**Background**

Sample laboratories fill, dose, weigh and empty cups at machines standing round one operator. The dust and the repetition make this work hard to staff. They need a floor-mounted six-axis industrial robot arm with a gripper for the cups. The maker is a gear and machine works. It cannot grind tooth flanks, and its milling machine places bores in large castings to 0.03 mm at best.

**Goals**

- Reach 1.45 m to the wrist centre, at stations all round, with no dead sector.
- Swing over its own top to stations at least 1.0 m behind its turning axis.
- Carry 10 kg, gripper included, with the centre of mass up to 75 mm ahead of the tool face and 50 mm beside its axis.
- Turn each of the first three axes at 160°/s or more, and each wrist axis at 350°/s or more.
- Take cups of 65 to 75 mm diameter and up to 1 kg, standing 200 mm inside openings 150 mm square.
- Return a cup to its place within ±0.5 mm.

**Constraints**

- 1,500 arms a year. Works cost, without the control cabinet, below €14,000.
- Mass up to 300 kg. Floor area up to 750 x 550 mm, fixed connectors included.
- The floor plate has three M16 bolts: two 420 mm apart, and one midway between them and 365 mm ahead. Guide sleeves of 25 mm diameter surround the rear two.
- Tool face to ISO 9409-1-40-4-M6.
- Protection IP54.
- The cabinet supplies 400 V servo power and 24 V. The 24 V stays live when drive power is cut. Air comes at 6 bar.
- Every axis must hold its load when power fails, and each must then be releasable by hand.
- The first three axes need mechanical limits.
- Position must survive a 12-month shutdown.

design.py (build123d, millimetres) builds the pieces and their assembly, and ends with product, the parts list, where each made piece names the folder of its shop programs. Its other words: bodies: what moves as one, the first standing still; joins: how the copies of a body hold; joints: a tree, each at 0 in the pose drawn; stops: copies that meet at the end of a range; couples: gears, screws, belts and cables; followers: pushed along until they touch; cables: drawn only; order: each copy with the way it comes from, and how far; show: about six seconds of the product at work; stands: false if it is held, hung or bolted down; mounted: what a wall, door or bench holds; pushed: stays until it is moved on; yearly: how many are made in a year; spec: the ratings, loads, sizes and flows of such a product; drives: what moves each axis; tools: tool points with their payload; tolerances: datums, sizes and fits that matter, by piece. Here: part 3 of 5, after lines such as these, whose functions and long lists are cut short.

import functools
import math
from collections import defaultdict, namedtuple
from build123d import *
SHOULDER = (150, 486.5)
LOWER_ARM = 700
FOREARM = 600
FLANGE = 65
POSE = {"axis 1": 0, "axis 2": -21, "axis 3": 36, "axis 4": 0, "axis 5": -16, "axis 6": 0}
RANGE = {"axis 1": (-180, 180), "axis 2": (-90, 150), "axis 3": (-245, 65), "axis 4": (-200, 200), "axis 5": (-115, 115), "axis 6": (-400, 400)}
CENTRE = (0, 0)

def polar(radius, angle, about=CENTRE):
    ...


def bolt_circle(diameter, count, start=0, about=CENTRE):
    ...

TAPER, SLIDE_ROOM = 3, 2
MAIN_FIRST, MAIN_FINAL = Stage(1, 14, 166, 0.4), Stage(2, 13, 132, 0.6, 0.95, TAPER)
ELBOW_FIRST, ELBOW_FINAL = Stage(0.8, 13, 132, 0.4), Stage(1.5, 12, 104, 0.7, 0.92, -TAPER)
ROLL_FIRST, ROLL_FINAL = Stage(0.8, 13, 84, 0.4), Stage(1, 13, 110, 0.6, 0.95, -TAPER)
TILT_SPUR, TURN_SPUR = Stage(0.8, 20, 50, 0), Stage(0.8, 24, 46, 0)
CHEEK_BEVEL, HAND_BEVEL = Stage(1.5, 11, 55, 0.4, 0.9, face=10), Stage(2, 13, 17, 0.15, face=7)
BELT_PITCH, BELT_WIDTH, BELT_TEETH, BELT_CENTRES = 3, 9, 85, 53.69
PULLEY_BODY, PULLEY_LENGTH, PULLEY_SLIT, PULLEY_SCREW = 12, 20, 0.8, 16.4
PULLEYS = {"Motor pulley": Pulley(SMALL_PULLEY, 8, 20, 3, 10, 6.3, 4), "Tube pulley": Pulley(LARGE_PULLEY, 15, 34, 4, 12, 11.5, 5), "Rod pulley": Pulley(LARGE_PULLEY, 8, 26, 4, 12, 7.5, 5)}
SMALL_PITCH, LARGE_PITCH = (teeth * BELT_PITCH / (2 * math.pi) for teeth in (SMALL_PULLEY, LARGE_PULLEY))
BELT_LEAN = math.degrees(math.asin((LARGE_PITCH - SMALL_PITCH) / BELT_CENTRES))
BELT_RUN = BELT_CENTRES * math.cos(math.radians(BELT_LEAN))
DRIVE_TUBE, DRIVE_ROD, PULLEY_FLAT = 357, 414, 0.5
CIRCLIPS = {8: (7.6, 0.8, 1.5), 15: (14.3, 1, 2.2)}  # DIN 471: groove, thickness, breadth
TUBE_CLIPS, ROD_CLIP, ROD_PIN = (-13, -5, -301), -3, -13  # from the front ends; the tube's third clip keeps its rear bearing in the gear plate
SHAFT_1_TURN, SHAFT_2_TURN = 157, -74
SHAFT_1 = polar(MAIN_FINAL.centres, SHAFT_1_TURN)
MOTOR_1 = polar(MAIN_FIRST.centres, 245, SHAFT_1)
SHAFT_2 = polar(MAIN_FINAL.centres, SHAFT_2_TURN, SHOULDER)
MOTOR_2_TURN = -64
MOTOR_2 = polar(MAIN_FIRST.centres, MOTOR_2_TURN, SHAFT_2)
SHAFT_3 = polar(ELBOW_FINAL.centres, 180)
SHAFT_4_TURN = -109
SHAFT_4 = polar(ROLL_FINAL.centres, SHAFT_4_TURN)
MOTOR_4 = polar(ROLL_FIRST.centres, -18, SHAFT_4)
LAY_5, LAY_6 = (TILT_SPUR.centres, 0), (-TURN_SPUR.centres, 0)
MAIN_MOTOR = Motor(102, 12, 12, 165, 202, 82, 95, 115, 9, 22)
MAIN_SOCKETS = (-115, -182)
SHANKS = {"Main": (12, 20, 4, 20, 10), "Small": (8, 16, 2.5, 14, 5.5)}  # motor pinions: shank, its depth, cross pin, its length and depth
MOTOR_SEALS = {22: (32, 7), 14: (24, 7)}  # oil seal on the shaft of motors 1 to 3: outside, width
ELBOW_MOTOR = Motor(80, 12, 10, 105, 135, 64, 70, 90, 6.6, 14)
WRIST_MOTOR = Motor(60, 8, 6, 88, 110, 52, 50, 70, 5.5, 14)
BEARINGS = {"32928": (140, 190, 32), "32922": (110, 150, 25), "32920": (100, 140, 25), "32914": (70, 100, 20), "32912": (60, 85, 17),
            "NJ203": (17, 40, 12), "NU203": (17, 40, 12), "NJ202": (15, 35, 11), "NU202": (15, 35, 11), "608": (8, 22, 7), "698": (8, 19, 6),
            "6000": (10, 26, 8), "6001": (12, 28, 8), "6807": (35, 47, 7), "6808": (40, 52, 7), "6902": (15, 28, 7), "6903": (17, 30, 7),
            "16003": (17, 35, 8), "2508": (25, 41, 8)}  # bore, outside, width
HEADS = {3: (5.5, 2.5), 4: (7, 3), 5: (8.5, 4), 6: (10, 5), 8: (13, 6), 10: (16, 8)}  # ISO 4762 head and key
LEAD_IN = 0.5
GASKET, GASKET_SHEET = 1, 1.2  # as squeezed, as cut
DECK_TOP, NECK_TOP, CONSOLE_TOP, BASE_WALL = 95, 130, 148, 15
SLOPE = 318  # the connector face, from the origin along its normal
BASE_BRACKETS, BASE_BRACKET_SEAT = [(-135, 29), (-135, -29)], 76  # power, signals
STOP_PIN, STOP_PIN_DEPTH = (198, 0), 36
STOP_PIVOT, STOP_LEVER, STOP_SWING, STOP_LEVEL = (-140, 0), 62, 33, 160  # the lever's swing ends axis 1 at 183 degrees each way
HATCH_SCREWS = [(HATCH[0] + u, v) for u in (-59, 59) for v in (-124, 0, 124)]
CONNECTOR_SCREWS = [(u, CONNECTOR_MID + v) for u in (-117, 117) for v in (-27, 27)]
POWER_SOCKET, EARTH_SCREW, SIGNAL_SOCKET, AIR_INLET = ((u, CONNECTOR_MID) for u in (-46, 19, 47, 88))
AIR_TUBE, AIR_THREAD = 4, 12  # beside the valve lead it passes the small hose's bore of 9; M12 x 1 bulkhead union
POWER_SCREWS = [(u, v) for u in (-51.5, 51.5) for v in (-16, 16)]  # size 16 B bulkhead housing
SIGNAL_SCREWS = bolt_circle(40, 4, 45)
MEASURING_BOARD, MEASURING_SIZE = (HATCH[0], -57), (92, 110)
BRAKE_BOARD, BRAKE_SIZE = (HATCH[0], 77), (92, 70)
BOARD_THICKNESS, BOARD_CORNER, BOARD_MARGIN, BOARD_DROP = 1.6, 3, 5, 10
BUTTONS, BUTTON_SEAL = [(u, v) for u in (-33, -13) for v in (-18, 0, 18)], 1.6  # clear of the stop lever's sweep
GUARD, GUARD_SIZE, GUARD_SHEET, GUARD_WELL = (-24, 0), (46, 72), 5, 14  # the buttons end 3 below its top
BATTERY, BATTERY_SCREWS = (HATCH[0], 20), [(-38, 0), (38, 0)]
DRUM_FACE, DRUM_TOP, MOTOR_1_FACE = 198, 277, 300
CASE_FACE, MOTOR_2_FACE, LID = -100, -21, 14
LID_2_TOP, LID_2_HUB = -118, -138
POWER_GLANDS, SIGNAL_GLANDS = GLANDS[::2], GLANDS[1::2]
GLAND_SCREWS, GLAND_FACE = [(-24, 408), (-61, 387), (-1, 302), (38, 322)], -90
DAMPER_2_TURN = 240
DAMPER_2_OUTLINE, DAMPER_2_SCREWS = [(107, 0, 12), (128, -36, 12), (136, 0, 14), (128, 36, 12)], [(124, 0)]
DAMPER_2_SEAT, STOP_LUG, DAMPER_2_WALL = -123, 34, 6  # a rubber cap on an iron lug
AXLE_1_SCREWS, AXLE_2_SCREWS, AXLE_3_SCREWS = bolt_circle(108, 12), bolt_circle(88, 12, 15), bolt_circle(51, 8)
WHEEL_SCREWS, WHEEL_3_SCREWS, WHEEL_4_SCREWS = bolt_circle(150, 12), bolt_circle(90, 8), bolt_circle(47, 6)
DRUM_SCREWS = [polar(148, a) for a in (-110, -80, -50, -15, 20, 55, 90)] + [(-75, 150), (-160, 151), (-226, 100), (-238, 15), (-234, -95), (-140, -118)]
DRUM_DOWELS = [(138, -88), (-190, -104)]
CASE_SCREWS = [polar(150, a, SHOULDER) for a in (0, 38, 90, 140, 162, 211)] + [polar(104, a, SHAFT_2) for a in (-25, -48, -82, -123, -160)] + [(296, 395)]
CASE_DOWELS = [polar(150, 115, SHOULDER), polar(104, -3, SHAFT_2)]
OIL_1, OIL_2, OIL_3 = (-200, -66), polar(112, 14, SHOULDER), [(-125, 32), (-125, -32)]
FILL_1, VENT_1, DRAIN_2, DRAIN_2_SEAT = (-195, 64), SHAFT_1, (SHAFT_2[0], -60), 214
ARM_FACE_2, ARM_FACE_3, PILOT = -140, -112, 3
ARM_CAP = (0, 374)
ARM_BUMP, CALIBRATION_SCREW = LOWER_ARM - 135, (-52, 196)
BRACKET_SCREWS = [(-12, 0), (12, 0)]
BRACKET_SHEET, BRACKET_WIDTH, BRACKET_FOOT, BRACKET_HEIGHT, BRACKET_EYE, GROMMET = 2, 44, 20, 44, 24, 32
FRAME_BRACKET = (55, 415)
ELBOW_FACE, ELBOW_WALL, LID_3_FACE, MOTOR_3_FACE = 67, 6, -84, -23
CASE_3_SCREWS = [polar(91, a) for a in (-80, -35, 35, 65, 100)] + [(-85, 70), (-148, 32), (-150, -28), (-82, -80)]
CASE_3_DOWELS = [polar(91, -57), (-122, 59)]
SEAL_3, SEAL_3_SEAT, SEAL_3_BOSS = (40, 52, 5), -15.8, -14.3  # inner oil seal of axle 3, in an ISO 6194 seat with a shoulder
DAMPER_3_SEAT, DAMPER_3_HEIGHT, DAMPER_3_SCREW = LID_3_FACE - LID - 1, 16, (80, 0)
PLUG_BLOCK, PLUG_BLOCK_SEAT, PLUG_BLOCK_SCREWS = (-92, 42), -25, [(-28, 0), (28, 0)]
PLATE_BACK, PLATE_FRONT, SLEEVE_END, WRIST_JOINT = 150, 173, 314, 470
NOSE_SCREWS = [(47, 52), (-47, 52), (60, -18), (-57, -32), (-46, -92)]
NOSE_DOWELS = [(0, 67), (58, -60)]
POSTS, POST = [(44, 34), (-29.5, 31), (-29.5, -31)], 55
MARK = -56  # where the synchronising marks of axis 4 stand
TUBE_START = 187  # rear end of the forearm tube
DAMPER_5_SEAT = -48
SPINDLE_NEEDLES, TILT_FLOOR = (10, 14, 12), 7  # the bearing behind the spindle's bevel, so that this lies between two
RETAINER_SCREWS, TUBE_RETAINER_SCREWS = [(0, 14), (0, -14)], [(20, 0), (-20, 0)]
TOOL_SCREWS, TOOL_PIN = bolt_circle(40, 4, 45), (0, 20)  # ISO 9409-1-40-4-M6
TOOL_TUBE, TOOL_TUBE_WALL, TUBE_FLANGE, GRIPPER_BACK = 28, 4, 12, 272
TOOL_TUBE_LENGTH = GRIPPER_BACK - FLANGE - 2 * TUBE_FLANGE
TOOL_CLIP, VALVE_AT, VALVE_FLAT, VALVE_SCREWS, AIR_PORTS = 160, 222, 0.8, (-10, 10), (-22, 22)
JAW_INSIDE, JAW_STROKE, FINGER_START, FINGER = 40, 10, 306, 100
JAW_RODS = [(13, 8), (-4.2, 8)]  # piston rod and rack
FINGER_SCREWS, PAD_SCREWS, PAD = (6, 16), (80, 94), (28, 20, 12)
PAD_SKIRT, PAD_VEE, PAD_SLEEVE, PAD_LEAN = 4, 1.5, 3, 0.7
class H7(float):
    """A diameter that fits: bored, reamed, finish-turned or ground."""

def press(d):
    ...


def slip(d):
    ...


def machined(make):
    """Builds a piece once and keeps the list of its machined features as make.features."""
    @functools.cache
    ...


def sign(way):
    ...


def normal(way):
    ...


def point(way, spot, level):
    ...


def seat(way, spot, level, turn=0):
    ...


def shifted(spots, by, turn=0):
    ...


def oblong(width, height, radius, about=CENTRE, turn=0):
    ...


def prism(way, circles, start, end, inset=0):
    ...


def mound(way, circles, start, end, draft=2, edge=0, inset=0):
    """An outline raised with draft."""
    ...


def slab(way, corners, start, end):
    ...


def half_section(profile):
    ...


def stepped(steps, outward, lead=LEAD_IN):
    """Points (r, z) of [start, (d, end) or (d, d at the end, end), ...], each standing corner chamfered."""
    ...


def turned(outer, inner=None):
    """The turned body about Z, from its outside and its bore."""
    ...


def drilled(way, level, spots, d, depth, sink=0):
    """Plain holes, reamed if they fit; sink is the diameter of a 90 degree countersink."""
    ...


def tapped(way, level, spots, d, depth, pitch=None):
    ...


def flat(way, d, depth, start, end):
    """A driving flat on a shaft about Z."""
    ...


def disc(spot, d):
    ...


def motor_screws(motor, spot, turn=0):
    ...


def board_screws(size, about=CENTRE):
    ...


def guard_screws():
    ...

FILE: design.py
# ================================================================ gripper
@machined
def make_tube_flange():
    with BuildPart() as flange:
        turned([-4, (slip(25), 0), (54, TUBE_FLANGE), (TOOL_TUBE - 2 * TOOL_TUBE_WALL - 0.2, TUBE_FLANGE + 22)], [-4, (12, TUBE_FLANGE + 22)])
        drilled("-Z", 0, TOOL_SCREWS, 6.6, TUBE_FLANGE + 1)
        drilled("-Z", 0, [TOOL_PIN], H7(6), TUBE_FLANGE + 1)
        drilled("+X", 11, [(0, TUBE_FLANGE + 14)], 4, 23)
    return flange.part


@machined
def make_tool_tube():
    valve, clip = (x - FLANGE - TUBE_FLANGE for x in (VALVE_AT, TOOL_CLIP))
    with BuildPart() as tube:
        with BuildSketch():
            Circle(TOOL_TUBE / 2)
            Circle(TOOL_TUBE / 2 - TOOL_TUBE_WALL, mode=Mode.SUBTRACT)
        extrude(amount=TOOL_TUBE_LENGTH)
        drilled("+X", TOOL_TUBE / 2, [(0, 14), (0, TOOL_TUBE_LENGTH - 14)], 4, TOOL_TUBE + 1)
        flat("+Y", TOOL_TUBE, VALVE_FLAT, valve - 30, valve + 30)
        tapped("+Y", TOOL_TUBE / 2 - VALVE_FLAT, [(0, valve + x) for x in VALVE_SCREWS], 3, 6)
        flat("+Y", TOOL_TUBE, VALVE_FLAT, clip - 9, clip + 9)
        tapped("+Y", TOOL_TUBE / 2 - VALVE_FLAT, [(0, clip)], 5, 6)
    return tube.part


@machined
def make_finger():
    with BuildPart() as finger:
        Box(FINGER, 14, 8, align=(Align.MIN, Align.CENTER, Align.MIN))
        drilled("+Z", 8, [(x, 0) for x in FINGER_SCREWS], 4.5, 9)
        tapped("+Z", 8, [(x, 0) for x in PAD_SCREWS], 3, 10)
    return finger.part


def pad_blank():
    """With a vee that centres the cup; the ends lean where the mould's halves shut."""
    half, top = PAD[0] / 2, PAD[2] - PAD_SKIRT
    return slab("Y", [(-half, -PAD_SKIRT), (half, -PAD_SKIRT), (half - PAD_LEAN, top), (0, top - PAD_VEE), (PAD_LEAN - half, top)], -PAD[1] / 2, PAD[1] / 2)


def pad_channel():
    return slab("X", [(-7.1, -PAD_SKIRT), (7.1, -PAD_SKIRT), (7, 0), (-7, 0)], -PAD[0], PAD[0]) & pad_blank()


@machined
def make_finger_pad():
    top = PAD[2] - PAD_SKIRT
    with BuildPart() as pad:
        add(pad_blank())
        add(pad_channel(), mode=Mode.SUBTRACT)
        with Locations(*[(x - sum(PAD_SCREWS) / 2, 0, top) for x in PAD_SCREWS]):
            CounterBoreHole(2.35, 4.75, top - PAD_SLEEVE + 1)
    return pad.part


# ================================================================ bought parts
def round_part(profile):
    with BuildPart() as part:
        revolve(half_section(profile), Axis.Z)
    return part.part


@functools.cache
def make_ring(bore, outside, width):
    return round_part([(bore / 2, 0), (outside / 2, 0), (outside / 2, width), (bore / 2, width)])


def hexagon(across_flats, start, end):
    return slab("Z", bolt_circle(across_flats / math.cos(math.pi / 6), 6), start, end)


def socketed(profile, key, top, depth):
    with BuildPart() as part:
        revolve(half_section(profile), Axis.Z)
        add(hexagon(key, top - depth, top), mode=Mode.SUBTRACT)
    return part.part


def shank(d, length):
    return [(0, -length), (0.4 * d, -length), (d / 2, 0.1 * d - length)]


@functools.cache
def make_screw(d, length):
    r, key = HEADS[d][0] / 2, HEADS[d][1]
    return socketed(shank(d, length) + [(d / 2, 0), (r, 0), (r, 0.9 * d), (r - 0.09 * d, d), (0, d)], key, d, 0.55 * d)


@functools.cache
def make_countersunk_screw():
    return socketed(shank(5, 12) + [(2.5, -3.1), (5.6, 0), (0, 0)], 3, 0, 2)


@functools.cache
def make_button_screw():
    return socketed(shank(5, 12) + [(2.5, 0), (4.75, 0), (4.75, 0.4), (4.3, 1.1), (2, 2.75), (0, 2.75)], 3, 2.75, 1.7)


@functools.cache
def make_washer_screw():
    return socketed(shank(4, 11) + [(2, 0), (4.5, 0), (4.5, 1), (3.5, 1), (3.5, 4.6), (3.1, 5), (0, 5)], 3, 5, 2.2)


def make_shoulder_screw():
    return socketed(shank(8, 13) + [(4, 0), (slip(10) / 2, 0), (slip(10) / 2, 16), (8, 16), (8, 22.5), (7.5, 23), (0, 23)], 5, 23, 4.2)


@functools.cache
def make_oil_plug():
    return socketed(shank(10, 8) + [(5, 0), (7, 0), (7, 3), (0, 3)], 5, 3, 5)


def make_breather():
    with BuildPart() as plug:
        revolve(half_section(shank(10, 8) + [(5, 7), (7, 7), (7, 12), (6, 13), (0, 13)]), Axis.Z)
        add(hexagon(14, 0, 4.5))
        add([prism("Z", disc(CENTRE, 4), -8, 9), prism("X", disc((0, 5.8), 1.5), -6, 6)], mode=Mode.SUBTRACT)
    return plug.part


@functools.cache
def make_dowel(d, length):
    return round_part([(0, 0), (0.4 * d, 0), (d / 2, 0.1 * d), (d / 2, length - 0.1 * d), (0.4 * d, length), (0, length)])


@functools.cache
def make_diamond_pin(d, length, shank):
    """Its shank is ground to p6, a press fit in H7; its head is relieved along X, toward the round dowel."""
    with BuildPart() as pin:
        add([make_dowel(d, length), prism("Z", disc(CENTRE, press(d)), 0.1 * d, shank - LEAD_IN)])
        add([slab("Z", [(0.4 * s, 0), (0.1 * s, d / 2), (s, d / 2), (s, -d / 2), (0.1 * s, -d / 2)], shank, length) for s in (-d, d)], mode=Mode.SUBTRACT)
    return pin.part

@functools.cache
def make_circlip(d):
    groove, thickness, breadth = CIRCLIPS[d]
    with BuildPart() as clip:
        add(make_ring(groove, groove + 2 * breadth, thickness))
        add(slab("Z", [(0, 0), polar(d, -10), polar(d, 10)], 0, thickness), mode=Mode.SUBTRACT)
    return clip.part


@functools.cache
def make_chamfered_ring(bore, outside, width):
    return round_part(stepped([0, (outside, width)], 1) + stepped([0, (bore, width)], -1)[::-1])


@functools.cache
def make_key(width, length):
    with BuildPart() as key:
        with BuildSketch(Plane.YZ):
            SlotOverall(length, width, rotation=90)
        extrude(amount=width)
    return key.part


@functools.cache
def make_inner_ring(size):
    r, outside, w = BEARINGS[size][0] / 2, BEARINGS[size][1] / 2, BEARINGS[size][2]
    h = outside - r
    if size.startswith("329"):  # cone with its rollers, and the cage that stands out behind the cup
        return round_part([(r, 0), (r + 0.3 * h, 0), (r + 0.3 * h, -1.5), (r + 0.45 * h, -1.5), (r + 0.5 * h, 0.06 * w), (r + 0.84 * h, 0.8 * w), (r + 0.45 * h, 0.88 * w), (r + 0.45 * h, w), (r + 0.8, w), (r, w - 0.8)])
    if size == "2508":
        return round_part([(r, 0), (r + 3.5, 0), (r + 3.5, 2.6), (r + 4.9, w / 2), (r + 3.5, w - 2.6), (r + 3.5, w), (r, w)])
    if size.startswith("NJ"):
        return round_part([(r, 0), (r + 3.5, 0), (r + 3.5, 2.7), (outside - 2.5, 2.7), (outside - 2.5, w - 2.7), (r + 3.5, w - 2.7), (r + 3.5, w), (r, w)])
    if size.startswith("NU"):  # no ribs: it slides through the rollers
        return make_ring(2 * r, 2 * r + 5, w)
    land = r + 0.32 * h
    return round_part([(r, 0), (land, 0), (land, 0.3 * w), (r + 0.45 * h, w / 2), (land, 0.7 * w), (land, w), (r, w)])


@functools.cache
def make_outer_ring(size):
    r, outside, w = BEARINGS[size][0] / 2, BEARINGS[size][1] / 2, BEARINGS[size][2]
    h = outside - r
    if size.startswith("329"):  # cup, its back on Z = 0
        return round_part([(r + 0.5 * h + 0.04, 0), (outside - 0.8, 0), (outside, 0.8), (outside, 0.8 * w), (r + 0.84 * h + 0.04, 0.8 * w), (r + 0.5 * h + 0.04, 0.06 * w)])
    kind = size[:2] if size[0] == "N" else size
    bore = {"2508": r + 3.55, "NJ": outside - 4.5, "NU": outside - 4.5}.get(kind, r + 0.32 * h + 0.05)
    rollers = {"2508": [(bore, w - 2.6), (r + 4.95, w / 2), (bore, 2.6)],
               **{name: [(bore, w - 2.65), (race, w - 2.65), (race, 2.65), (bore, 2.65)] for name, race in (("NJ", outside - 2.45), ("NU", r + 2.53))}}
    track = rollers.get(kind, [(bore, 0.7 * w), (r + 0.45 * h + 0.05, w / 2), (bore, 0.3 * w)])
    return round_part([(bore, 0), (outside - 0.3, 0), (outside, 0.3), (outside, w - 0.3), (outside - 0.3, w), (bore, w), *track])


@functools.cache
def make_shaft_seal(d, outside, width):
    """Air side on Z = 0; the lip is drawn as it sits on the shaft."""
    section = [(0.93, 0), (1, 0.1), (1, 0.9), (0.93, 1), (0.74, 1), (0.72, 0.28), (0.4, 0.28), (0.42, 0.95), (0.22, 0.95), (0, 0.76), (0, 0.68), (0.2, 0.28), (0.22, 0)]
    return round_part([(d / 2 + a * (outside - d) / 2, b * width) for a, b in section])


@functools.cache
def make_end_cap(d, width):
    r = d / 2 + 0.04  # the rubber skin, as pressed in
    return round_part([(0, 0), (r - 1, 0), (r, -1), (r, 0.6 - width), (r - 0.6, -width), (r - 2.5, -width), (r - 2.5, -2), (0, -2)])


@functools.cache
def make_motor_case(motor):
    """The flange's face on Z = 0, the shaft toward +Z."""
    square = oblong(motor.square, motor.square, motor.corner)
    with BuildPart() as case:
        add(mound("Z", square, -motor.flange, -motor.body, 0, 3))
        add([prism("Z", oblong(24, 24, motor.hole, spot), -motor.flange, -motor.body) for spot in bolt_circle(motor.circle + 2.83 * (12 - motor.hole), 4, 45)], mode=Mode.SUBTRACT)
        add([prism("Z", square, 0, -motor.flange), mound("Z", disc(CENTRE, motor.cap), -motor.body, -motor.length, 0, 3), prism("Z", disc(CENTRE, motor.pilot), 0, PILOT)])  # pilot j6
        if motor is MAIN_MOTOR:  # power and resolver sockets
            add([mound("X", oblong(30, 24, 5, (0, z)), 30, 76, 0, 3) for z in MAIN_SOCKETS])
        elif motor is ELBOW_MOTOR:
            add([prism("X", disc((y, -80), 14), 30, 48) for y in (-12, 12)])
        else:
            add([prism("Z", disc((0, y), 13), -motor.length, -motor.length - 6) for y in (-9, 9)])
        with Locations(*motor_screws(motor, CENTRE)):
            Hole(motor.hole / 2, motor.flange)
        Hole(motor.stub / 2 + 0.05, 50)
        if motor is not WRIST_MOTOR:
            outside, width = MOTOR_SEALS[motor.stub]
            add(prism("Z", disc(CENTRE, outside), PILOT - width, PILOT), mode=Mode.SUBTRACT)
    return case.part


@functools.cache
def make_motor_shaft(motor, length, pinion):
    socket, depth, pin, _, pin_depth = SHANKS[pinion]
    with BuildPart() as shaft:
        add(prism("Z", disc(CENTRE, motor.stub), -50, length))
        add([prism("Z", disc(CENTRE, socket), length - depth - 1, length), prism("X", disc((0, length - pin_depth), pin), -motor.stub, motor.stub)], mode=Mode.SUBTRACT)
    return shaft.part


@functools.cache
def make_belt_motor_shaft():
    with BuildPart() as shaft:
        revolve(half_section([(0, -50), (WRIST_MOTOR.stub / 2, -50), (WRIST_MOTOR.stub / 2, 4), (4, 4), (4, 36.5), (3.5, 37), (0, 37)]), Axis.Z)
        flat("+X", 8, PULLEY_FLAT, 7, 40)
    return shaft.part


@functools.cache
def make_pulley(size, first_groove=0):
    """Two slits free half of the hub, which a screw draws on to the shaft and its flat."""
    r, hub, body = size.teeth * BELT_PITCH / (2 * math.pi) - 0.38, size.hub / 2, PULLEY_BODY
    screw, half = (size.offset, PULLEY_SCREW), PULLEY_SLIT / 2
    with BuildPart() as pulley:
        revolve(half_section([(0, 0), (r + 2, 0), (r + 2, 1), (r, 1), (r, body - 1), (r + 2, body - 1), (r + 2, body), (hub, body), (hub, PULLEY_LENGTH), (0, PULLEY_LENGTH)]), Axis.Z)
        with PolarLocations(r, size.teeth, first_groove):
            add(slab("Z", [(-1.25, -0.55), (0.1, -1.1), (0.1, 1.1), (-1.25, 0.55)], 1, body - 1), mode=Mode.SUBTRACT)
        with BuildSketch():
            Circle(size.bore / 2)
            split(bisect_by=Plane.YZ.offset(size.bore / 2 - PULLEY_FLAT), keep=Keep.BOTTOM)
        extrude(amount=PULLEY_LENGTH, mode=Mode.SUBTRACT)
        add(slab("Z", [(-half, -size.hub), (size.hub, -size.hub), (size.hub, size.hub), (-half, size.hub)], body, body + PULLEY_SLIT), mode=Mode.SUBTRACT)
        add(slab("Z", [(-half, 0), (half, 0), (half, size.hub), (-half, size.hub)], body, PULLEY_LENGTH), mode=Mode.SUBTRACT)
        for d, start in ((size.screw, -hub), (size.screw + 0.4, 0), (HEADS[size.screw][0] + 0.5, size.seat)):
            add(prism("X", disc(screw, d), start, hub), mode=Mode.SUBTRACT)
    return pulley.part


@functools.cache
def make_belt():
    """The large pulley at the origin, the small one on +X."""
    lean = math.radians(BELT_LEAN)

    def along(s, height):
        if s < BELT_RUN:
            return polar(s, -BELT_LEAN, polar(LARGE_PITCH + height, 90 - BELT_LEAN))
        if (s := s - BELT_RUN) < SMALL_PITCH * (math.pi - 2 * lean):
            return polar(SMALL_PITCH + height, 90 - BELT_LEAN - math.degrees(s / SMALL_PITCH), (BELT_CENTRES, 0))
        if (s := s - SMALL_PITCH * (math.pi - 2 * lean)) < BELT_RUN:
            return polar(BELT_RUN - s, BELT_LEAN, polar(LARGE_PITCH + height, BELT_LEAN - 90))
        return polar(LARGE_PITCH + height, BELT_LEAN - 90 - math.degrees((s - BELT_RUN) / LARGE_PITCH))

    teeth = [along(k * BELT_PITCH + s, height) for k in range(BELT_TEETH) for s, height in ((-0.9, -0.37), (-0.4, -1.5), (0.4, -1.5), (0.9, -0.37))]
    with BuildPart() as belt:
        add(prism("Z", [(0, 0, LARGE_PITCH + 0.8), (BELT_CENTRES, 0, SMALL_PITCH + 0.8)], 0, BELT_WIDTH))
        add(slab("Z", teeth, 0, BELT_WIDTH), mode=Mode.SUBTRACT)
    return belt.part


@functools.cache
def make_standoff(d, across_flats, length, stud):
    with BuildPart() as post:
        add(hexagon(across_flats, 0, length))
        add(prism("Z", disc(CENTRE, d), length - 10, length), mode=Mode.SUBTRACT)
        if stud:
            add(prism("Z", disc(CENTRE, d), -stud, 0))
    return post.part


@functools.cache
def make_collar_sleeve(bore, outside, length):
    r = outside / 2
    return round_part([(bore / 2, 0), (r, 0), (r, length - 1), (r + 2, length - 1), (r + 2, length), (bore / 2, length)])


@functools.cache
def make_grommet():
    r = GROMMET / 2
    return round_part([(r - 1.5, -1.5), (r + 2, -1.5), (r + 2, 0), (r, 0), (r, BRACKET_SHEET), (r + 2, BRACKET_SHEET), (r + 2, BRACKET_SHEET + 1.5), (r - 1.5, BRACKET_SHEET + 1.5)])


@functools.cache
def make_gland(d, cable):
    r, bore = d / 2, cable / 2
    with BuildPart() as gland:
        revolve(half_section([(0, -8), (r, -8), (r, 6), (r + 2, 6), (r + 2, 16), (r, 21), (0, 21)]), Axis.Z)
        add(hexagon(d + 3, 0, 3.5))
        Hole(bore)
    return gland.part


@functools.cache
def make_hose_clip(d):
    with BuildPart() as clip:
        add(prism("Z", oblong(d + 16, 14, 3, (d / 2, 0)), 0, 2))
        add(prism("Y", disc((d / 2 + 9, d / 2 + 2.5), d + 4), -7, 7))
        add([prism("Y", disc((d / 2 + 9, d / 2 + 2.5), d), -7, 7), prism("Z", disc(CENTRE, 5.5), 0, 2)], mode=Mode.SUBTRACT)
    return clip.part


def make_hose_reducer():
    return round_part([(4.5, -18), (7, -18), (7, -9), (9, -9), (9, 9), (8, 10), (8, 18), (6, 18), (6, 9), (4.5, 9)])


def make_power_socket():
    with BuildPart() as socket:
        add([prism("Z", oblong(113, 43, 4), 0, 4), mound("Z", oblong(93, 42, 5), 4, 40, 0, 1), prism("Z", oblong(84, 33, 3), -18, 0)])
        add(prism("Z", oblong(85, 34, 3), 24, 40), mode=Mode.SUBTRACT)
        with Locations((0, 0, 28)), GridLocations(8, 7, 8, 4):
            Box(1.6, 1.6, 8)
        with Locations(*POWER_SCREWS):
            Hole(2.25)
    return socket.part


def make_signal_socket():
    with BuildPart() as socket:
        revolve(half_section([(0, -16), (12, -16), (12, 0), (14, 0), (14, 26), (11.5, 26), (11.5, 14), (0, 14)]), Axis.Z)
        add(prism("Z", oblong(38, 38, 4), 0, 4))
        with Locations(*SIGNAL_SCREWS):
            Hole(2.25)
    return socket.part


def make_air_inlet():
    r = AIR_THREAD / 2
    with BuildPart() as union:
        revolve(half_section([(0, -22), (r - 1.5, -22), (r - 1.5, -18), (r, -18), (r, 9), (r - 1.5, 9), (r - 1.5, 13), (0, 13)]), Axis.Z)
        add(hexagon(14, 0, 5))
        Hole(AIR_TUBE / 2 + 0.05)
    return union.part


def make_earth_terminal():
    with BuildPart() as lug:
        add([prism("Z", [(0, 0, 4), (7, 0, 2)], 0, 1.6), prism("X", disc((0, 2.2), 4.2), 7, 14)])
        Hole(2.15)
    return lug.part


@functools.cache
def make_o_ring(bore, cord):
    with BuildPart() as ring:
        Torus((bore + cord) / 2, cord / 2)
    return ring.part


def make_plug_block():
    with BuildPart() as block:
        add([prism("Z", oblong(68, 28, 6), 0, 6), prism("Z", oblong(42, 28, 2), 6, 50)])
        with Locations(*PLUG_BLOCK_SCREWS):
            Hole(2.25)
    return block.part


@functools.cache
def make_push_button():
    with BuildPart() as button:
        add([prism("Z", oblong(12, 12, 1), 0, BOARD_DROP - BUTTON_SEAL), mound("Z", disc(CENTRE, 8), 7, 15, 0, 1)])
    return button.part


def make_battery():
    with BuildPart() as pack:
        add(mound("Z", oblong(88, 38, 4), 0, 22, 0, 3))
        with Locations(*BATTERY_SCREWS):
            Hole(1.5, 8)
    return pack.part


def make_gripper_body():
    """Its back on Z = 0; the jaws slide along X."""
    with BuildPart() as body:
        add(prism("X", oblong(52, 30, 3, (0, 15)), 10 - JAW_INSIDE, JAW_INSIDE - 10))
        add([prism("X", disc((side * y, 20), d + 0.1), -JAW_INSIDE, JAW_INSIDE) for y, d in JAW_RODS for side in (-1, 1)], mode=Mode.SUBTRACT)
        add([prism("Z", disc(CENTRE, 25), 0, 5), *[prism("Z", disc(spot, 6), 0, 11) for spot in TOOL_SCREWS]], mode=Mode.SUBTRACT)
        add([prism("Y", disc((x, 20), 5), 20, 26) for x in AIR_PORTS], mode=Mode.SUBTRACT)
    return body.part


@functools.cache
def make_gripper_jaw():
    with BuildPart() as jaw:
        add([prism("X", oblong(52, 28, 4, (0, 16)), JAW_INSIDE, JAW_INSIDE + 8), prism("X", oblong(16, 34, 3, (0, 40)), JAW_INSIDE, JAW_INSIDE + 8)])
        add([prism("X", disc((y, 20), d), -20, JAW_INSIDE) for y, d in JAW_RODS])
        add([seat("+X", (y, 20), JAW_INSIDE + 8) * hexagon(13, 0, 5) for y in (-13, 13)])
        add([prism("X", disc((0, FINGER_START - GRIPPER_BACK + z), 4), JAW_INSIDE, JAW_INSIDE + 8) for z in FINGER_SCREWS], mode=Mode.SUBTRACT)
    return jaw.part


@functools.cache
def make_speed_controller():
    with BuildPart() as fitting:
        revolve(half_section([(0, -4), (2.5, -4), (2.5, 0), (4.5, 0), (4.5, 20), (2, 20), (2, 29), (4, 29), (4, 35), (0, 35)]), Axis.Z)
        add(prism("X", disc((0, 13), 8), -12, 0))
    return fitting.part


def make_valve():
    with BuildPart() as valve:
        add(mound("Z", oblong(58, 20, 3), 0, 26, 0, 2))
        add([prism("Y", disc((x, 13), 10), 0, 16) for x in (-20, 20)])
        with Locations(*[(x, 0) for x in VALVE_SCREWS]):
            Hole(1.7)
    return valve.part


# ================================================================ where everything goes, and in which order
# Screws go in with thread locker; those of the axles, final wheels, pulleys, tilt wheel and tool flange are class 12.9.
# Gear lids, motor flanges, sockets, the plates without a gasket and the wrist's cap and cover are bedded in flange sealant
# Axes 1 to 3 run in oil, and each has a plug to fill and one to drain; axes 2 and 3 are filled to that plug and keep air above it.
# Axis 1 is filled, with its vent open, to 26 under the breather's seat: half way up its upper bearings and 16 under the air room's ceiling.
# Axis 4 and the wrist have grease and sealed bearings in place of an oil bath
PLACES, BODIES, JOINS, JOINTS, COUPLES, ORDER = defaultdict(list), defaultdict(list, base=[]), [], [], [], []

IN_BASE = Rot(0, 0, 180)
IN_FRAME = IN_BASE * Rot(0, 0, POSE["axis 1"])
IN_ARM = IN_FRAME * Pos(SHOULDER[0], 0, SHOULDER[1]) * Rot(0, POSE["axis 2"], 0)
AT_ELBOW = IN_ARM * Pos(0, 0, LOWER_ARM)
IN_ELBOW = AT_ELBOW * Rot(0, POSE["axis 3"], 0)
IN_FOREARM = IN_ELBOW * Rot(POSE["axis 4"], 0, 0)
IN_WRIST = IN_FOREARM * Pos(FOREARM, 0, 0)
IN_HAND = IN_WRIST * Rot(0, POSE["axis 5"], 0)
IN_TOOL = IN_HAND * Rot(POSE["axis 6"], 0, 0)
OVER = Rot(180, 0, 0)


def at(frame, *p):
    return [round(v, 4) for v in (frame * Pos(*p)).position]


def toward(frame, *p):
    return [round(v, 7) for v in (frame * Pos(*p)).position - frame.position]


def put(name, body, *places):
    copies = [f"{name}-{len(PLACES[name]) + k + 1}" for k in range(len(places))]
    PLACES[name] += places
    BODIES[body] += copies
    return copies


def step(copies, place, travel):
    """The copies come in along the Z of place: from +Z, or from -Z if travel is negative."""
    ORDER.append({"put": copies, "from": toward(place, 0, 0, math.copysign(1, travel)), "travel": abs(travel)})


def detour(copies, frame, *moves):
    ORDER.append({"put": copies, "path": [toward(frame, *move) for move in moves]})


def fit(name, body, places, travel, pressed_to=None):
    places = places if isinstance(places, list) else [places]
    copies = put(name, body, *places)
    step(copies, places[0], travel)
    JOINS.extend([copy, pressed_to, "press"] for copy in copies if pressed_to)
    return copies[0]


def begin(name, body, place):
    """The first piece of a group that is built aside."""
    ORDER.append({"put": put(name, body, place)})
    return ORDER[-1]["put"][0]


def close(first, group):
    k = ORDER.index({"put": [first]})
    ORDER[k:] = [{"group": group, "steps": ORDER[k:]}]
    return ["@" + group]


def spread(frame, way, spots, level):
    return [frame * seat(way, spot, level) for spot in spots]


def screws(d, length, body, frame, way, spots, level, travel=None, singly=False):
    for lot in [[spot] for spot in spots] if singly else [spots]:
        fit(f"Screw M{d}x{length}", body, spread(frame, way, lot, level), travel or length + d + 4)


def bearing(size, place, travel, inner, outer):
    """inner and outer: the body of each ring, and the copy that it is pressed to unless it floats."""
    rings = [put(f"Bearing {size} {ring} ring", body, place)[0] for ring, (body, _) in (("inner", inner), ("outer", outer))]
    JOINS.extend([ring, copy, "press"] for ring, (_, copy) in zip(rings, (inner, outer)) if copy)
    step(rings, place, travel)


def race(size, ring, body, place, travel, pressed_to):
    """The inner or the outer ring of a roller bearing that comes apart, pressed home on its own."""
    fit(f"Bearing {size} {ring} ring", body, place, travel, pressed_to)


def dowels(d, length, shank, body, frame, way, spots, face, pressed_to):
    """A round pin and a diamond pin, which lets the two holes' distance differ."""
    (u, v), level = (b - a for a, b in zip(*spots)), face - sign(way) * shank
    for name, spot in zip(("Dowel", "Diamond pin"), spots):
        fit(f"{name} {d}x{length}", body, frame * seat(way, spot, level, math.degrees(math.atan2(v, u))), 25, pressed_to)


def circlip(d, body, place, shaft):
    copy = put(f"Circlip {d}", body, place)
    step(copy, place * Rot(0, -90, 0), d + 5)
    JOINS.append([*copy, shaft, "snap"])


def clamp_pulley(name, body, place, shaft):
    size = PULLEYS[name]
    screws(size.screw, size.length, body, place, "+X", [(size.offset, PULLEY_SCREW)], size.seat)
    JOINS.append([f"{name}-{len(PLACES[name])}", shaft, "clamp"])


def hose_clip(name, body, place):
    clip = fit(name, body, place, 20)
    screws(5, 12, body, place, "+Z", [CENTRE], 2)
    return clip


def hinge(name, on, moves, frame, way, spot, level):
    JOINTS.append({"name": name, "type": "hinge", "on": on, "moves": moves, "at": at(frame, point(way, spot, level)), "axis": toward(frame, normal(way))})
    if name in RANGE:
        JOINTS[-1]["range"] = [end - POSE[name] for end in RANGE[name]]


def couple(follows, drive, ratio, follower, driver):
    COUPLES.append({"follows": follows, "drive": drive, "ratio": ratio, "between": [follower, driver]})


def meshed(stage, wheel, turn, pinion):
    """The turn of the pinion whose teeth lie in the gaps of the wheel."""
    line = math.degrees(math.atan2(pinion[1] - wheel[1], pinion[0] - wheel[0]))
    return line + 180 + 180 / stage.pinion + (line - turn) * stage.ratio


def intermediate(kind, body, place, key, wheel_at):
    """Begins the group of a shaft with its key and its wheel."""
    name, radius, middle = key
    shaft = begin(f"{kind} intermediate shaft", body, place)
    step(put(name, body, place * Pos(radius, 0, middle)), place * Rot(0, 90, 0), 15)
    fit(f"{kind} intermediate wheel", body, place * Pos(0, 0, wheel_at), 60, shaft)
    return shaft


def main_intermediate(body, place):
    shaft = intermediate("Main", body, place, ("Key 6x18", 7.4, 57), 45)
    bearing("NJ203", place * Pos(0, 0, 81), 20, (body, shaft), ("frame", None))
    race("NU203", "inner", body, place, -20, shaft)
    return close(shaft, body)


def geared_motor(kind, number, body, frame, way, spot, level, turn, pinion, pinion_turn, stub):
    rotor, place = f"rotor {number}", frame * seat(way, spot, level, pinion_turn)
    case = begin(f"{kind} servo motor", body, frame * seat(way, spot, level, turn))
    first, shaft = ORDER[-1], put(f"{kind} motor shaft", rotor, place)
    _, _, d, length, pin_depth = SHANKS[pinion]
    if kind != "Wrist":
        fit(f"{kind} motor seal", body, place * Pos(0, 0, PILOT - 7), stub + 10, case)
    gear = fit(f"{pinion} motor pinion", rotor, place * Pos(0, 0, stub), 30, shaft[0])
    JOINS.append([fit(f"Spring pin {d}x{length}", rotor, place * seat("+X", (0, stub - pin_depth), -length / 2), 30, gear), shaft[0], "press"])
    group = close(case, f"motor {number}")
    first["put"] += shaft
    hinge(rotor, body, rotor, frame, way[-1], spot, level - 20 * sign(way))
    return group


def cable_bracket(body, place, screw_travel=None):
    bracket = begin("Cable bracket", body, place)
    fit("Grommet", body, place * seat("+Y", (0, BRACKET_EYE), BRACKET_FOOT / 2 + BRACKET_SHEET), 12, bracket)
    step(close(bracket, f"{bracket.lower()} with its grommet"), place, 140)
    screws(6, 10, body, place, "+Z", BRACKET_SCREWS, BRACKET_SHEET, screw_travel)


hinge("axis 1", "base", "frame", IN_BASE, "Z", CENTRE, 220)
hinge("axis 2", "frame", "lower arm", IN_FRAME, "Y", SHOULDER, -60)
hinge("axis 3", "lower arm", "upper arm", AT_ELBOW, "Y", CENTRE, -62)
hinge("axis 4", "upper arm", "forearm", IN_ELBOW, "X", CENTRE, 245)
hinge("axis 5", "forearm", "hand", IN_WRIST, "Y", CENTRE, 0)
hinge("axis 6", "hand", "tool", IN_HAND, "X", CENTRE, 44)

# ---- axis 1, built into the frame from below
BASE = begin("Base", "base", IN_BASE)
fit("Stop pin", "base", IN_BASE * seat("Z", STOP_PIN, DECK_TOP + 5), 40, BASE)
FRAME = begin("Frame", "frame", IN_FRAME)
fit("Shaft seal 100", "frame", IN_FRAME * seat("-Z", CENTRE, 300), 120, FRAME)
fit("Shim 140", "frame", IN_FRAME * seat("-Z", CENTRE, 288), 110)
UPPER_BEARING, LOWER_BEARING = IN_BASE * seat("-Z", CENTRE, 287), IN_BASE * seat("+Z", CENTRE, 153)
race("32920", "outer", "frame", UPPER_BEARING, 110, FRAME)
fit("Preload spring 40", "frame", IN_FRAME * seat("+Z", SHAFT_1, 279), -100)
TURN_1 = meshed(MAIN_FINAL, CENTRE, -POSE["axis 1"], SHAFT_1)
ON_SHAFT_1 = IN_FRAME * seat("+Z", SHAFT_1, 186, TURN_1)
AXLE_1 = begin("Axle 1", "base", IN_BASE * Pos(0, 0, NECK_TOP - PILOT))
fit("Main final wheel", "base", IN_BASE * Pos(0, 0, 203), 110, AXLE_1)
screws(8, 25, "base", IN_BASE, "+Z", WHEEL_SCREWS, 217)
race("32920", "inner", "base", UPPER_BEARING, -50, AXLE_1)
race("32928", "inner", "base", LOWER_BEARING, -70, AXLE_1)
step(main_intermediate("shaft 1", ON_SHAFT_1), IN_FRAME * Rot(0, 0, SHAFT_1_TURN) * Rot(0, 90, 0), 100)
step(close(AXLE_1, "gear train 1"), IN_FRAME, -130)  # in mesh, as the intermediate wheel lies between the final wheel and the upper cone
LID_1 = begin("Gear lid 1", "frame", IN_FRAME)
fit("Shaft seal 140", "frame", IN_FRAME * seat("+Z", CENTRE, 137), 70, LID_1)
race("32928", "outer", "frame", LOWER_BEARING, 55, LID_1)
race("NU203", "outer", "frame", ON_SHAFT_1, 20, LID_1)
dowels(8, 20, 11, "frame", IN_FRAME, "+Z", DRUM_DOWELS, DRUM_FACE, LID_1)
step(close(LID_1, "lid 1"), IN_FRAME, -100)
screws(8, 25, "frame", IN_FRAME, "-Z", DRUM_SCREWS, DRUM_FACE - LID + 1.5)
fit("Oil plug", "frame", IN_FRAME * seat("-Z", OIL_1, DRUM_FACE - LID + 1.5), 20)
fit("Oil plug", "frame", IN_FRAME * seat("+Z", VENT_1, MOTOR_1_FACE), 20)
fit("Breather plug", "frame", IN_FRAME * seat("+Z", FILL_1, MOTOR_1_FACE), 20)
fit("Stop lever", "stop lever", IN_FRAME * seat("+Z", STOP_PIVOT, STOP_LEVEL, 180), -45)
fit("Shoulder screw", "frame", IN_FRAME * seat("-Z", STOP_PIVOT, STOP_LEVEL + 16), 60)
hinge("stop lever", "frame", "stop lever", IN_FRAME, "Z", STOP_PIVOT, STOP_LEVEL + 6)
JOINTS[-1]["range"] = [-STOP_SWING, STOP_SWING]
step(geared_motor("Main", 1, "frame", IN_FRAME, "-Z", MOTOR_1, MOTOR_1_FACE, 0, "Main", meshed(MAIN_FIRST, SHAFT_1, TURN_1, MOTOR_1), 45), IN_FRAME, 90)
screws(8, 25, "frame", IN_FRAME, "+Z", motor_screws(MAIN_MOTOR, MOTOR_1), MOTOR_1_FACE + MAIN_MOTOR.flange)
hinge("shaft 1", "frame", "shaft 1", IN_FRAME, "Z", SHAFT_1, 232)
couple("shaft 1", "axis 1", MAIN_FINAL.ratio, "Main intermediate shaft-1", "Main final wheel-1")
couple("rotor 1", "shaft 1", -MAIN_FIRST.ratio, "Main motor pinion-1", "Main intermediate wheel-1")

# ---- axis 2, built into the frame from the right
RIGHT = IN_FRAME * seat("-Y", CENTRE, 0)
fit("Shaft seal 100", "frame", IN_FRAME * seat("-Y", SHOULDER, 18), 130, FRAME)
fit("Shim 140", "frame", IN_FRAME * seat("-Y", SHOULDER, 6), 120)
TURN_2 = meshed(MAIN_FINAL, SHOULDER, -POSE["axis 2"], SHAFT_2)
ON_SHAFT_2 = IN_FRAME * seat("-Y", SHAFT_2, -19, TURN_2)
LEFT_BEARING_2, RIGHT_BEARING_2 = IN_ARM * seat("-Y", CENTRE, 5), IN_ARM * seat("+Y", CENTRE, -125)
race("32920", "outer", "frame", LEFT_BEARING_2, 120, FRAME)
race("NU203", "outer", "frame", ON_SHAFT_2, 100, FRAME)
AXLE_2 = begin("Axle 2", "lower arm", IN_ARM * seat("+Y", CENTRE, ARM_FACE_2 - PILOT))
fit("Main final wheel", "lower arm", IN_ARM * seat("-Y", CENTRE, -36), 120, AXLE_2)
screws(8, 25, "lower arm", IN_ARM, "-Y", WHEEL_SCREWS, -50)
race("32920", "inner", "lower arm", LEFT_BEARING_2, -50, AXLE_2)
race("32922", "inner", "lower arm", RIGHT_BEARING_2, -60, AXLE_2)
step(main_intermediate("shaft 2", ON_SHAFT_2), IN_FRAME * Rot(0, 90 - SHAFT_2_TURN, 0), 100)
step(close(AXLE_2, "gear train 2"), RIGHT, 140)
LID_2 = begin("Gear lid 2", "frame", IN_FRAME)
fit("Shaft seal 110", "frame", IN_FRAME * seat("+Y", SHOULDER, LID_2_HUB), 50, LID_2)
race("32922", "outer", "frame", RIGHT_BEARING_2, 40, LID_2)
fit("Preload spring 40", "frame", IN_FRAME * seat("-Y", SHAFT_2, -112), -25)
dowels(8, 20, 11, "frame", IN_FRAME, "+Y", CASE_DOWELS, CASE_FACE, LID_2)
step(close(LID_2, "lid 2"), RIGHT, 80)
screws(8, 25, "frame", IN_FRAME, "-Y", CASE_SCREWS, -113)
fit("Oil plug", "frame", IN_FRAME * seat("-Y", OIL_2, -113), 20)
fit("Oil plug", "frame", IN_FRAME * seat("-Z", DRAIN_2, DRAIN_2_SEAT), 30)
DAMPER_2 = IN_FRAME * seat("-Y", SHOULDER, DAMPER_2_SEAT, DAMPER_2_TURN)
fit("Collar sleeve 6", "frame", spread(DAMPER_2, "+Z", DAMPER_2_SCREWS, STOP_LUG), 20, fit("Shoulder damper", "frame", DAMPER_2, 40))
screws(6, 16, "frame", DAMPER_2, "+Z", DAMPER_2_SCREWS, STOP_LUG + 4)
step(geared_motor("Main", 2, "frame", IN_FRAME, "-Y", MOTOR_2, MOTOR_2_FACE, MOTOR_2_TURN + 180, "Main", meshed(MAIN_FIRST, SHAFT_2, TURN_2, MOTOR_2), 45), RIGHT, -90)
screws(8, 25, "frame", IN_FRAME, "+Y", motor_screws(MAIN_MOTOR, MOTOR_2, MOTOR_2_TURN), MOTOR_2_FACE + MAIN_MOTOR.flange)
hinge("shaft 2", "frame", "shaft 2", IN_FRAME, "Y", SHAFT_2, -65)
couple("shaft 2", "axis 2", -MAIN_FINAL.ratio, "Main intermediate shaft-2", "Main final wheel-2")
couple("rotor 2", "shaft 2", -MAIN_FIRST.ratio, "Main motor pinion-2", "Main intermediate wheel-2")
PLATE = begin("Gland plate", "frame", IN_FRAME * seat("-Y", CENTRE, GLAND_FACE))
fit("Cable gland M16", "frame", spread(IN_FRAME, "-Y", POWER_GLANDS, GLAND_FACE - 4), 20)
fit("Cable gland M12", "frame", spread(IN_FRAME, "-Y", SIGNAL_GLANDS, GLAND_FACE - 4), 20)
step(close(PLATE, "gland plate"), RIGHT, 50)
screws(5, 12, "frame", IN_FRAME, "-Y", GLAND_SCREWS, GLAND_FACE - 4)
cable_bracket("frame", IN_FRAME * seat("+Y", FRAME_BRACKET, -8, 180))
step(close(FRAME, "gearbox of axes 1 and 2"), IN_BASE, 100)
screws(10, 40, "base", IN_BASE, "-Z", AXLE_1_SCREWS, 105)

# ---- connectors and boards in the base
for spot in BASE_BRACKETS:
    cable_bracket("base", IN_BASE * seat("-Z", spot, BASE_BRACKET_SEAT, 90))
ON_SLOPE = IN_BASE * seat("+S", CENTRE, SLOPE + 4) * OVER
CONNECTORS = begin("Connector plate", "base", ON_SLOPE)
fit("Earth terminal", "base", IN_BASE * seat("-S", EARTH_SCREW, SLOPE, -90), 15)
screws(4, 6, "base", IN_BASE, "-S", [EARTH_SCREW], SLOPE - 1.6)
fit("Air inlet", "base", IN_BASE * seat("+S", AIR_INLET, SLOPE + 4), 30)
step(close(CONNECTORS, "connector plate"), ON_SLOPE, -40)
screws(5, 12, "base", IN_BASE, "+S", CONNECTOR_SCREWS, SLOPE + 4)
fit("Power socket", "base", IN_BASE * seat("+S", POWER_SOCKET, SLOPE + 4), 40)
fit("Signal socket", "base", IN_BASE * seat("+S", SIGNAL_SOCKET, SLOPE + 4), 40)
screws(4, 8, "base", IN_BASE, "+S", shifted(POWER_SCREWS, POWER_SOCKET) + shifted(SIGNAL_SCREWS, SIGNAL_SOCKET), SLOPE + 8)
fit("Base gasket", "base", IN_BASE * Pos(0, 0, CONSOLE_TOP), 10)
UNDER_COVER = CONSOLE_TOP + GASKET
BOARD_POSTS = board_screws(MEASURING_SIZE, MEASURING_BOARD) + board_screws(BRAKE_SIZE, BRAKE_BOARD)
HATCH_COVER = begin("Base cover", "base", IN_BASE * Pos(0, 0, UNDER_COVER))
fit("Standoff M3", "base", spread(IN_BASE, "-Z", BOARD_POSTS, UNDER_COVER), 20)
fit("Backup battery", "base", IN_BASE * seat("-Z", BATTERY, UNDER_COVER), 30)
GUARD_POSTS = shifted(guard_screws(), BRAKE_BOARD)
screws(3, 8, "base", IN_BASE, "+Z", [p for p in BOARD_POSTS if all(math.dist(p, q) > 1 for q in GUARD_POSTS)] + shifted(BATTERY_SCREWS, BATTERY), UNDER_COVER + 3)
fit("Button guard", "base", IN_BASE * seat("+Z", BRAKE_BOARD, UNDER_COVER + 3), 20)
screws(3, 12, "base", IN_BASE, "+Z", GUARD_POSTS, UNDER_COVER + 3 + GUARD_SHEET)
fit("Serial measurement board", "base", IN_BASE * seat("-Z", MEASURING_BOARD, UNDER_COVER - BOARD_DROP), 30)
BRAKES = begin("Brake release board", "base", IN_BASE * seat("+Z", BRAKE_BOARD, UNDER_COVER - BOARD_DROP - BOARD_THICKNESS))
fit("Brake release button", "base", spread(IN_BASE, "+Z", shifted(BUTTONS, BRAKE_BOARD), UNDER_COVER - BOARD_DROP), 20)
JOINS += [[button, BRAKES, "solder"] for button in ORDER[-1]["put"]]
fit("Button seal", "base", spread(IN_BASE, "+Z", shifted(BUTTONS, BRAKE_BOARD), UNDER_COVER - BUTTON_SEAL / 2), 12)
step(close(BRAKES, "push-button unit"), IN_BASE, -40)
screws(3, 6, "base", IN_BASE, "-Z", BOARD_POSTS, UNDER_COVER - BOARD_DROP - BOARD_THICKNESS)
step(close(HATCH_COVER, "base cover"), IN_BASE, 40)
screws(5, 12, "base", IN_BASE, "+Z", HATCH_SCREWS, UNDER_COVER + 3)
ORDER[2:] = ORDER[5:] + ORDER[2:5]  # the base is fitted out first; its plate and cover are screwed down only once the harness is in

# ---- lower arm
ARM = begin("Lower arm", "lower arm", IN_ARM)
screws(6, 10, "lower arm", IN_ARM, "+Y", [CALIBRATION_SCREW], -137)  # keeps the calibration tool's thread clean
step(close(ARM, "lower arm"), RIGHT, 60)
fit("Shoulder washer", "lower arm", IN_ARM * seat("-Y", CENTRE, -163), 70)
screws(10, 40, "lower arm", IN_ARM, "-Y", AXLE_2_SCREWS, -167)
cable_bracket("lower arm", IN_ARM * seat("+Y", ARM_CAP, -185, 180))

# ---- axis 3, built into the elbow housing from the right
LEFT, AHEAD = IN_ELBOW * seat("+Y", CENTRE, 0), IN_ELBOW * seat("+X", CENTRE, 0)
HOUSING = begin("Elbow housing", "upper arm", IN_ELBOW)
fit("Shaft seal 40", "upper arm", IN_ELBOW * seat("-Y", CENTRE, SEAL_3_SEAT), 80, HOUSING)
fit("Shim 85", "upper arm", IN_ELBOW * seat("-Y", CENTRE, -24.5), 70)
TURN_3 = meshed(ELBOW_FINAL, CENTRE, POSE["axis 3"], SHAFT_3)
ON_SHAFT_3 = IN_ELBOW * seat("+Y", SHAFT_3, -93, TURN_3)
LEFT_BEARING_3, RIGHT_BEARING_3, SLIDING_BEARING_3 = AT_ELBOW * seat("-Y", CENTRE, -25), AT_ELBOW * seat("+Y", CENTRE, -101), ON_SHAFT_3 * Pos(0, 0, 54)
race("32912", "outer", "upper arm", LEFT_BEARING_3, 70, HOUSING)
race("NU202", "outer", "upper arm", SLIDING_BEARING_3, -70, HOUSING)
AXLE_3 = begin("Axle 3", "lower arm", AT_ELBOW * seat("+Y", CENTRE, ARM_FACE_3 - PILOT))
fit("Elbow final wheel", "lower arm", AT_ELBOW * seat("+Y", CENTRE, -73), 70, AXLE_3)
screws(6, 16, "lower arm", AT_ELBOW, "+Y", WHEEL_3_SCREWS, -63)
race("32914", "inner", "lower arm", RIGHT_BEARING_3, -50, AXLE_3)
race("32912", "inner", "lower arm", LEFT_BEARING_3, -40, AXLE_3)
PINION_SHAFT_3 = intermediate("Elbow", "shaft 3", ON_SHAFT_3, ("Key 5x10", 4.5, 47), 40)
fit("Distance ring 15", "shaft 3", SLIDING_BEARING_3 * Pos(0, 0, -SLIDE_ROOM), 20)  # keeps the sliding wheel off the bearing's outer ring
race("NU202", "inner", "shaft 3", SLIDING_BEARING_3, 20, PINION_SHAFT_3)

bearing("NJ202", ON_SHAFT_3, -20, ("shaft 3", PINION_SHAFT_3), ("upper arm", None))
step(close(PINION_SHAFT_3, "shaft 3"), AHEAD, -70)
step(close(AXLE_3, "gear train 3"), LEFT, -90)
LID_3 = begin("Gear lid 3", "upper arm", IN_ELBOW)
fit("Shaft seal 70x78", "upper arm", IN_ELBOW * seat("+Y", CENTRE, -110), 40, LID_3)
race("32914", "outer", "upper arm", RIGHT_BEARING_3, 30, LID_3)
fit("Preload spring 35", "upper arm", IN_ELBOW * seat("-Y", SHAFT_3, -93), -20)
dowels(6, 18, 10, "upper arm", IN_ELBOW, "+Y", CASE_3_DOWELS, LID_3_FACE, LID_3)
step(close(LID_3, "lid 3"), LEFT, -60)
screws(6, 20, "upper arm", IN_ELBOW, "-Y", CASE_3_SCREWS, -91.5)
fit("Oil plug", "upper arm", spread(IN_ELBOW, "-Y", OIL_3, -94), 20)
DAMPER_3 = IN_ELBOW * seat("-Y", CENTRE, DAMPER_3_SEAT)
fit("Collar sleeve 5", "upper arm", DAMPER_3 * Pos(*DAMPER_3_SCREW), 25, fit("Elbow damper", "upper arm", DAMPER_3, 30))
screws(5, 16, "upper arm", DAMPER_3, "+Z", [DAMPER_3_SCREW], 9)
hinge("shaft 3", "upper arm", "shaft 3", IN_ELBOW, "Y", SHAFT_3, -61)
couple("shaft 3", "axis 3", ELBOW_FINAL.ratio, "Elbow intermediate shaft-1", "Elbow final wheel-1")

# ---- axis 4, between the sleeve and the gear plate
SLEEVE = begin("Arm sleeve", "upper arm", IN_ELBOW)
REAR_BEARING_4 = IN_ELBOW * seat("-X", CENTRE, 207)
race("32912", "outer", "upper arm", REAR_BEARING_4, 45, SLEEVE)
fit("Preload spring 26", "upper arm", IN_ELBOW * seat("-X", SHAFT_4, 202), 45)
bearing("32912", IN_ELBOW * seat("+X", CENTRE, 283), 45, ("forearm", "Forearm tube-1"), ("upper arm", SLEEVE))  # its cone lies behind the seal; a tube backs it from the rear
fit("Shaft seal 70x90", "upper arm", IN_ELBOW * seat("-X", CENTRE, 313), -25, SLEEVE)
TUBE = fit("Forearm tube", "forearm", IN_FOREARM * seat("+X", CENTRE, TUBE_START, MARK), 140)
race("32912", "inner", "forearm", REAR_BEARING_4, 45, TUBE)
fit("Shim 60", "forearm", IN_FOREARM * seat("-X", CENTRE, 190), 30)
TURN_4 = meshed(ROLL_FINAL, CENTRE, POSE["axis 4"], SHAFT_4)
ON_SHAFT_4 = IN_ELBOW * seat("-X", SHAFT_4, 198, TURN_4)
WHEEL_4 = begin("Forearm final wheel", "forearm", IN_FOREARM * seat("+X", CENTRE, 176))
PINION_SHAFT_4 = intermediate("Forearm", "shaft 4", ON_SHAFT_4, ("Key 3x10", 3.2, 30), 24)
bearing("608", ON_SHAFT_4 * Pos(0, 0, 37), 20, ("shaft 4", PINION_SHAFT_4), ("upper arm", None))  # both slide with the shaft
bearing("6000", ON_SHAFT_4, -20, ("shaft 4", PINION_SHAFT_4), ("upper arm", None))
step(close(PINION_SHAFT_4, "shaft 4"), IN_ELBOW * Rot(SHAFT_4_TURN - 90, 0, 0), 50)
step(close(WHEEL_4, "gear train 4"), AHEAD, -40)
screws(5, 16, "forearm", IN_FOREARM, "-X", WHEEL_4_SCREWS, 181)
GEAR_PLATE = begin("Gear plate", "upper arm", IN_ELBOW)
fit("Shaft seal 15", "upper arm", IN_ELBOW * seat("+X", CENTRE, 158), 25, GEAR_PLATE)
bearing("6902", IN_ELBOW * seat("+X", CENTRE, 166), 20, ("drive tube", None), ("upper arm", GEAR_PLATE))
for way, face in (("+X", PLATE_FRONT), ("-X", PLATE_BACK)):
    dowels(6, 18, 10, "upper arm", IN_ELBOW, way, NOSE_DOWELS, face, GEAR_PLATE)
fit("Standoff M5", "upper arm", spread(IN_ELBOW, "-X", POSTS, PLATE_BACK), 20)
step(close(GEAR_PLATE, "gear plate"), AHEAD, -40)
step(geared_motor("Wrist", 4, "upper arm", IN_ELBOW, "+X", MOTOR_4, PLATE_BACK, 0, "Small", meshed(ROLL_FIRST, SHAFT_4, TURN_4, MOTOR_4), 12), AHEAD, -60)
screws(5, 12, "upper arm", IN_ELBOW, "-X", motor_screws(WRIST_MOTOR, MOTOR_4), PLATE_BACK - WRIST_MOTOR.flange)
step(close(SLEEVE, "forearm with its drive"), AHEAD, 130)
screws(6, 50, "upper arm", IN_ELBOW, "+X", NOSE_SCREWS, 190)
hinge("shaft 4", "upper arm", "shaft 4", IN_ELBOW, "X", SHAFT_4, 175)
couple("shaft 4", "axis 4", -ROLL_FINAL.ratio, "Forearm intermediate shaft-1", "Forearm final wheel-1")
couple("rotor 4", "shaft 4", -ROLL_FIRST.ratio, "Small motor pinion-1", "Forearm intermediate wheel-1")

# ---- wrist: how far each gear stands turned
IDLER_TURN = HAND_BEVEL.ratio * (180 - POSE["axis 6"]) + 180 / HAND_BEVEL.pinion - POSE["axis 5"]
LAY_5_TURN = CHEEK_BEVEL.ratio * (180 + POSE["axis 5"]) + 180 / CHEEK_BEVEL.pinion
LAY_6_TURN = CHEEK_BEVEL.ratio * (IDLER_TURN - 180) + 180 + 180 / CHEEK_BEVEL.pinion
SHAFT_TURNS = {shaft: math.remainder(meshed(stage, lay, turn, CENTRE), 360 / stage.pinion)  # flats and clamp screws toward the cover
               for shaft, stage, lay, turn in (("drive tube", TILT_SPUR, LAY_5, LAY_5_TURN), ("drive rod", TURN_SPUR, LAY_6, LAY_6_TURN))}
ON_TUBE = IN_FOREARM * seat("+X", CENTRE, WRIST_JOINT + 5, SHAFT_TURNS["drive tube"])
ON_ROD = IN_WRIST * seat("+X", CENTRE, -89, SHAFT_TURNS["drive rod"])

OUTER_SHAFT = begin("Drive tube", "drive tube", ON_TUBE * Pos(0, 0, -DRIVE_TUBE))
fit("Bush 8", "drive tube", ON_TUBE * Pos(0, 0, -DRIVE_TUBE), -20, OUTER_SHAFT)
circlip(15, "drive tube", ON_TUBE * Pos(0, 0, TUBE_CLIPS[0]), OUTER_SHAFT)
bearing("6902", IN_FOREARM * seat("+X", CENTRE, WRIST_JOINT - 7), 25, ("drive tube", None), ("forearm", TUBE))
circlip(15, "drive tube", ON_TUBE * Pos(0, 0, TUBE_CLIPS[1]), OUTER_SHAFT)
circlip(15, "drive tube", ON_TUBE * Pos(0, 0, TUBE_CLIPS[2]), OUTER_SHAFT)
fit("Tube pinion", "drive tube", ON_TUBE, 30, OUTER_SHAFT)
step(close(OUTER_SHAFT, "drive tube"), AHEAD, DRIVE_TUBE + 10)
fit("Tube retainer", "forearm", IN_FOREARM * seat("+X", CENTRE, WRIST_JOINT), 25)
screws(3, 8, "forearm", IN_FOREARM, "+X", TUBE_RETAINER_SCREWS, WRIST_JOINT + 2)

# A shim behind each bevel gear sets its depth of mesh; those in the cap and the cover take out the end play.
WRIST = begin("Wrist housing", "forearm", IN_WRIST)
LAY_SHAFTS = {"lay shaft 5": IN_WRIST * seat("-X", LAY_5, 0, LAY_5_TURN), "lay shaft 6": IN_WRIST * seat("-X", LAY_6, 0, LAY_6_TURN)}
for lay, place in LAY_SHAFTS.items():
    lay_shaft = begin("Lay shaft", lay, place)
    fit("Needle bearing RNA4901", "forearm", place * Pos(0, 0, 44), 85, WRIST)
    fit("Spacer tube", "forearm", place, 70)
    fit("Shim 12", lay, place * Pos(0, 0, 89.5), 40)
    bearing("6001", place * Pos(0, 0, 90), 40, (lay, lay_shaft), ("forearm", WRIST))
    step(put("Key 3x10", lay, place * Pos(3.2, 0, 112)), place * Rot(0, 90, 0), 15)
    step(close(lay_shaft, lay), place, 110)
DAMPER_5 = IN_WRIST * seat("+X", CENTRE, DAMPER_5_SEAT)
fit("Collar sleeve 5", "forearm", DAMPER_5, 110, fit("Wrist damper", "forearm", DAMPER_5, 110))
screws(5, 16, "forearm", DAMPER_5, "+Z", [CENTRE], 9)
ROD = begin("Drive rod", "drive rod", ON_ROD * Pos(0, 0, -DRIVE_ROD))
fit("Rod pinion", "drive rod", ON_ROD * Pos(0, 0, ROD_PIN - 12), 30)
JOINS.append([fit("Spring pin 2.5x14", "drive rod", ON_ROD * seat("+X", (0, ROD_PIN), -7), 20, "Rod pinion-1"), ROD, "press"])
fit("Bearing retainer", "forearm", IN_WRIST * seat("-X", CENTRE, -98), -20)
bearing("698", IN_WRIST * seat("-X", CENTRE, -92), -20, ("drive rod", None), ("forearm", WRIST))
circlip(8, "drive rod", ON_ROD * Pos(0, 0, ROD_CLIP), ROD)
step(close(ROD, "drive rod"), AHEAD, -50)
screws(3, 10, "forearm", IN_WRIST, "-X", RETAINER_SCREWS, -101)
fit("Turn lay wheel", "lay shaft 6", LAY_SHAFTS["lay shaft 6"] * Pos(0, 0, 98), 40, "Lay shaft-2")
fit("Tilt lay wheel", "lay shaft 5", LAY_SHAFTS["lay shaft 5"] * Pos(0, 0, 98), 40, "Lay shaft-1")

ON_SPINDLE, ON_PIVOT, ON_IDLER = IN_TOOL * seat("+X", CENTRE, 0), IN_HAND * seat("+Y", CENTRE, 0), IN_WRIST * seat("-Y", CENTRE, 0, IDLER_TURN)
TILT = begin("Tilt body", "hand", IN_HAND)
fit("Needle bearing HK1012", "hand", IN_HAND * seat("-X", CENTRE, TILT_FLOOR), -60, TILT)
SPINDLE = begin("Spindle", "tool", ON_SPINDLE)
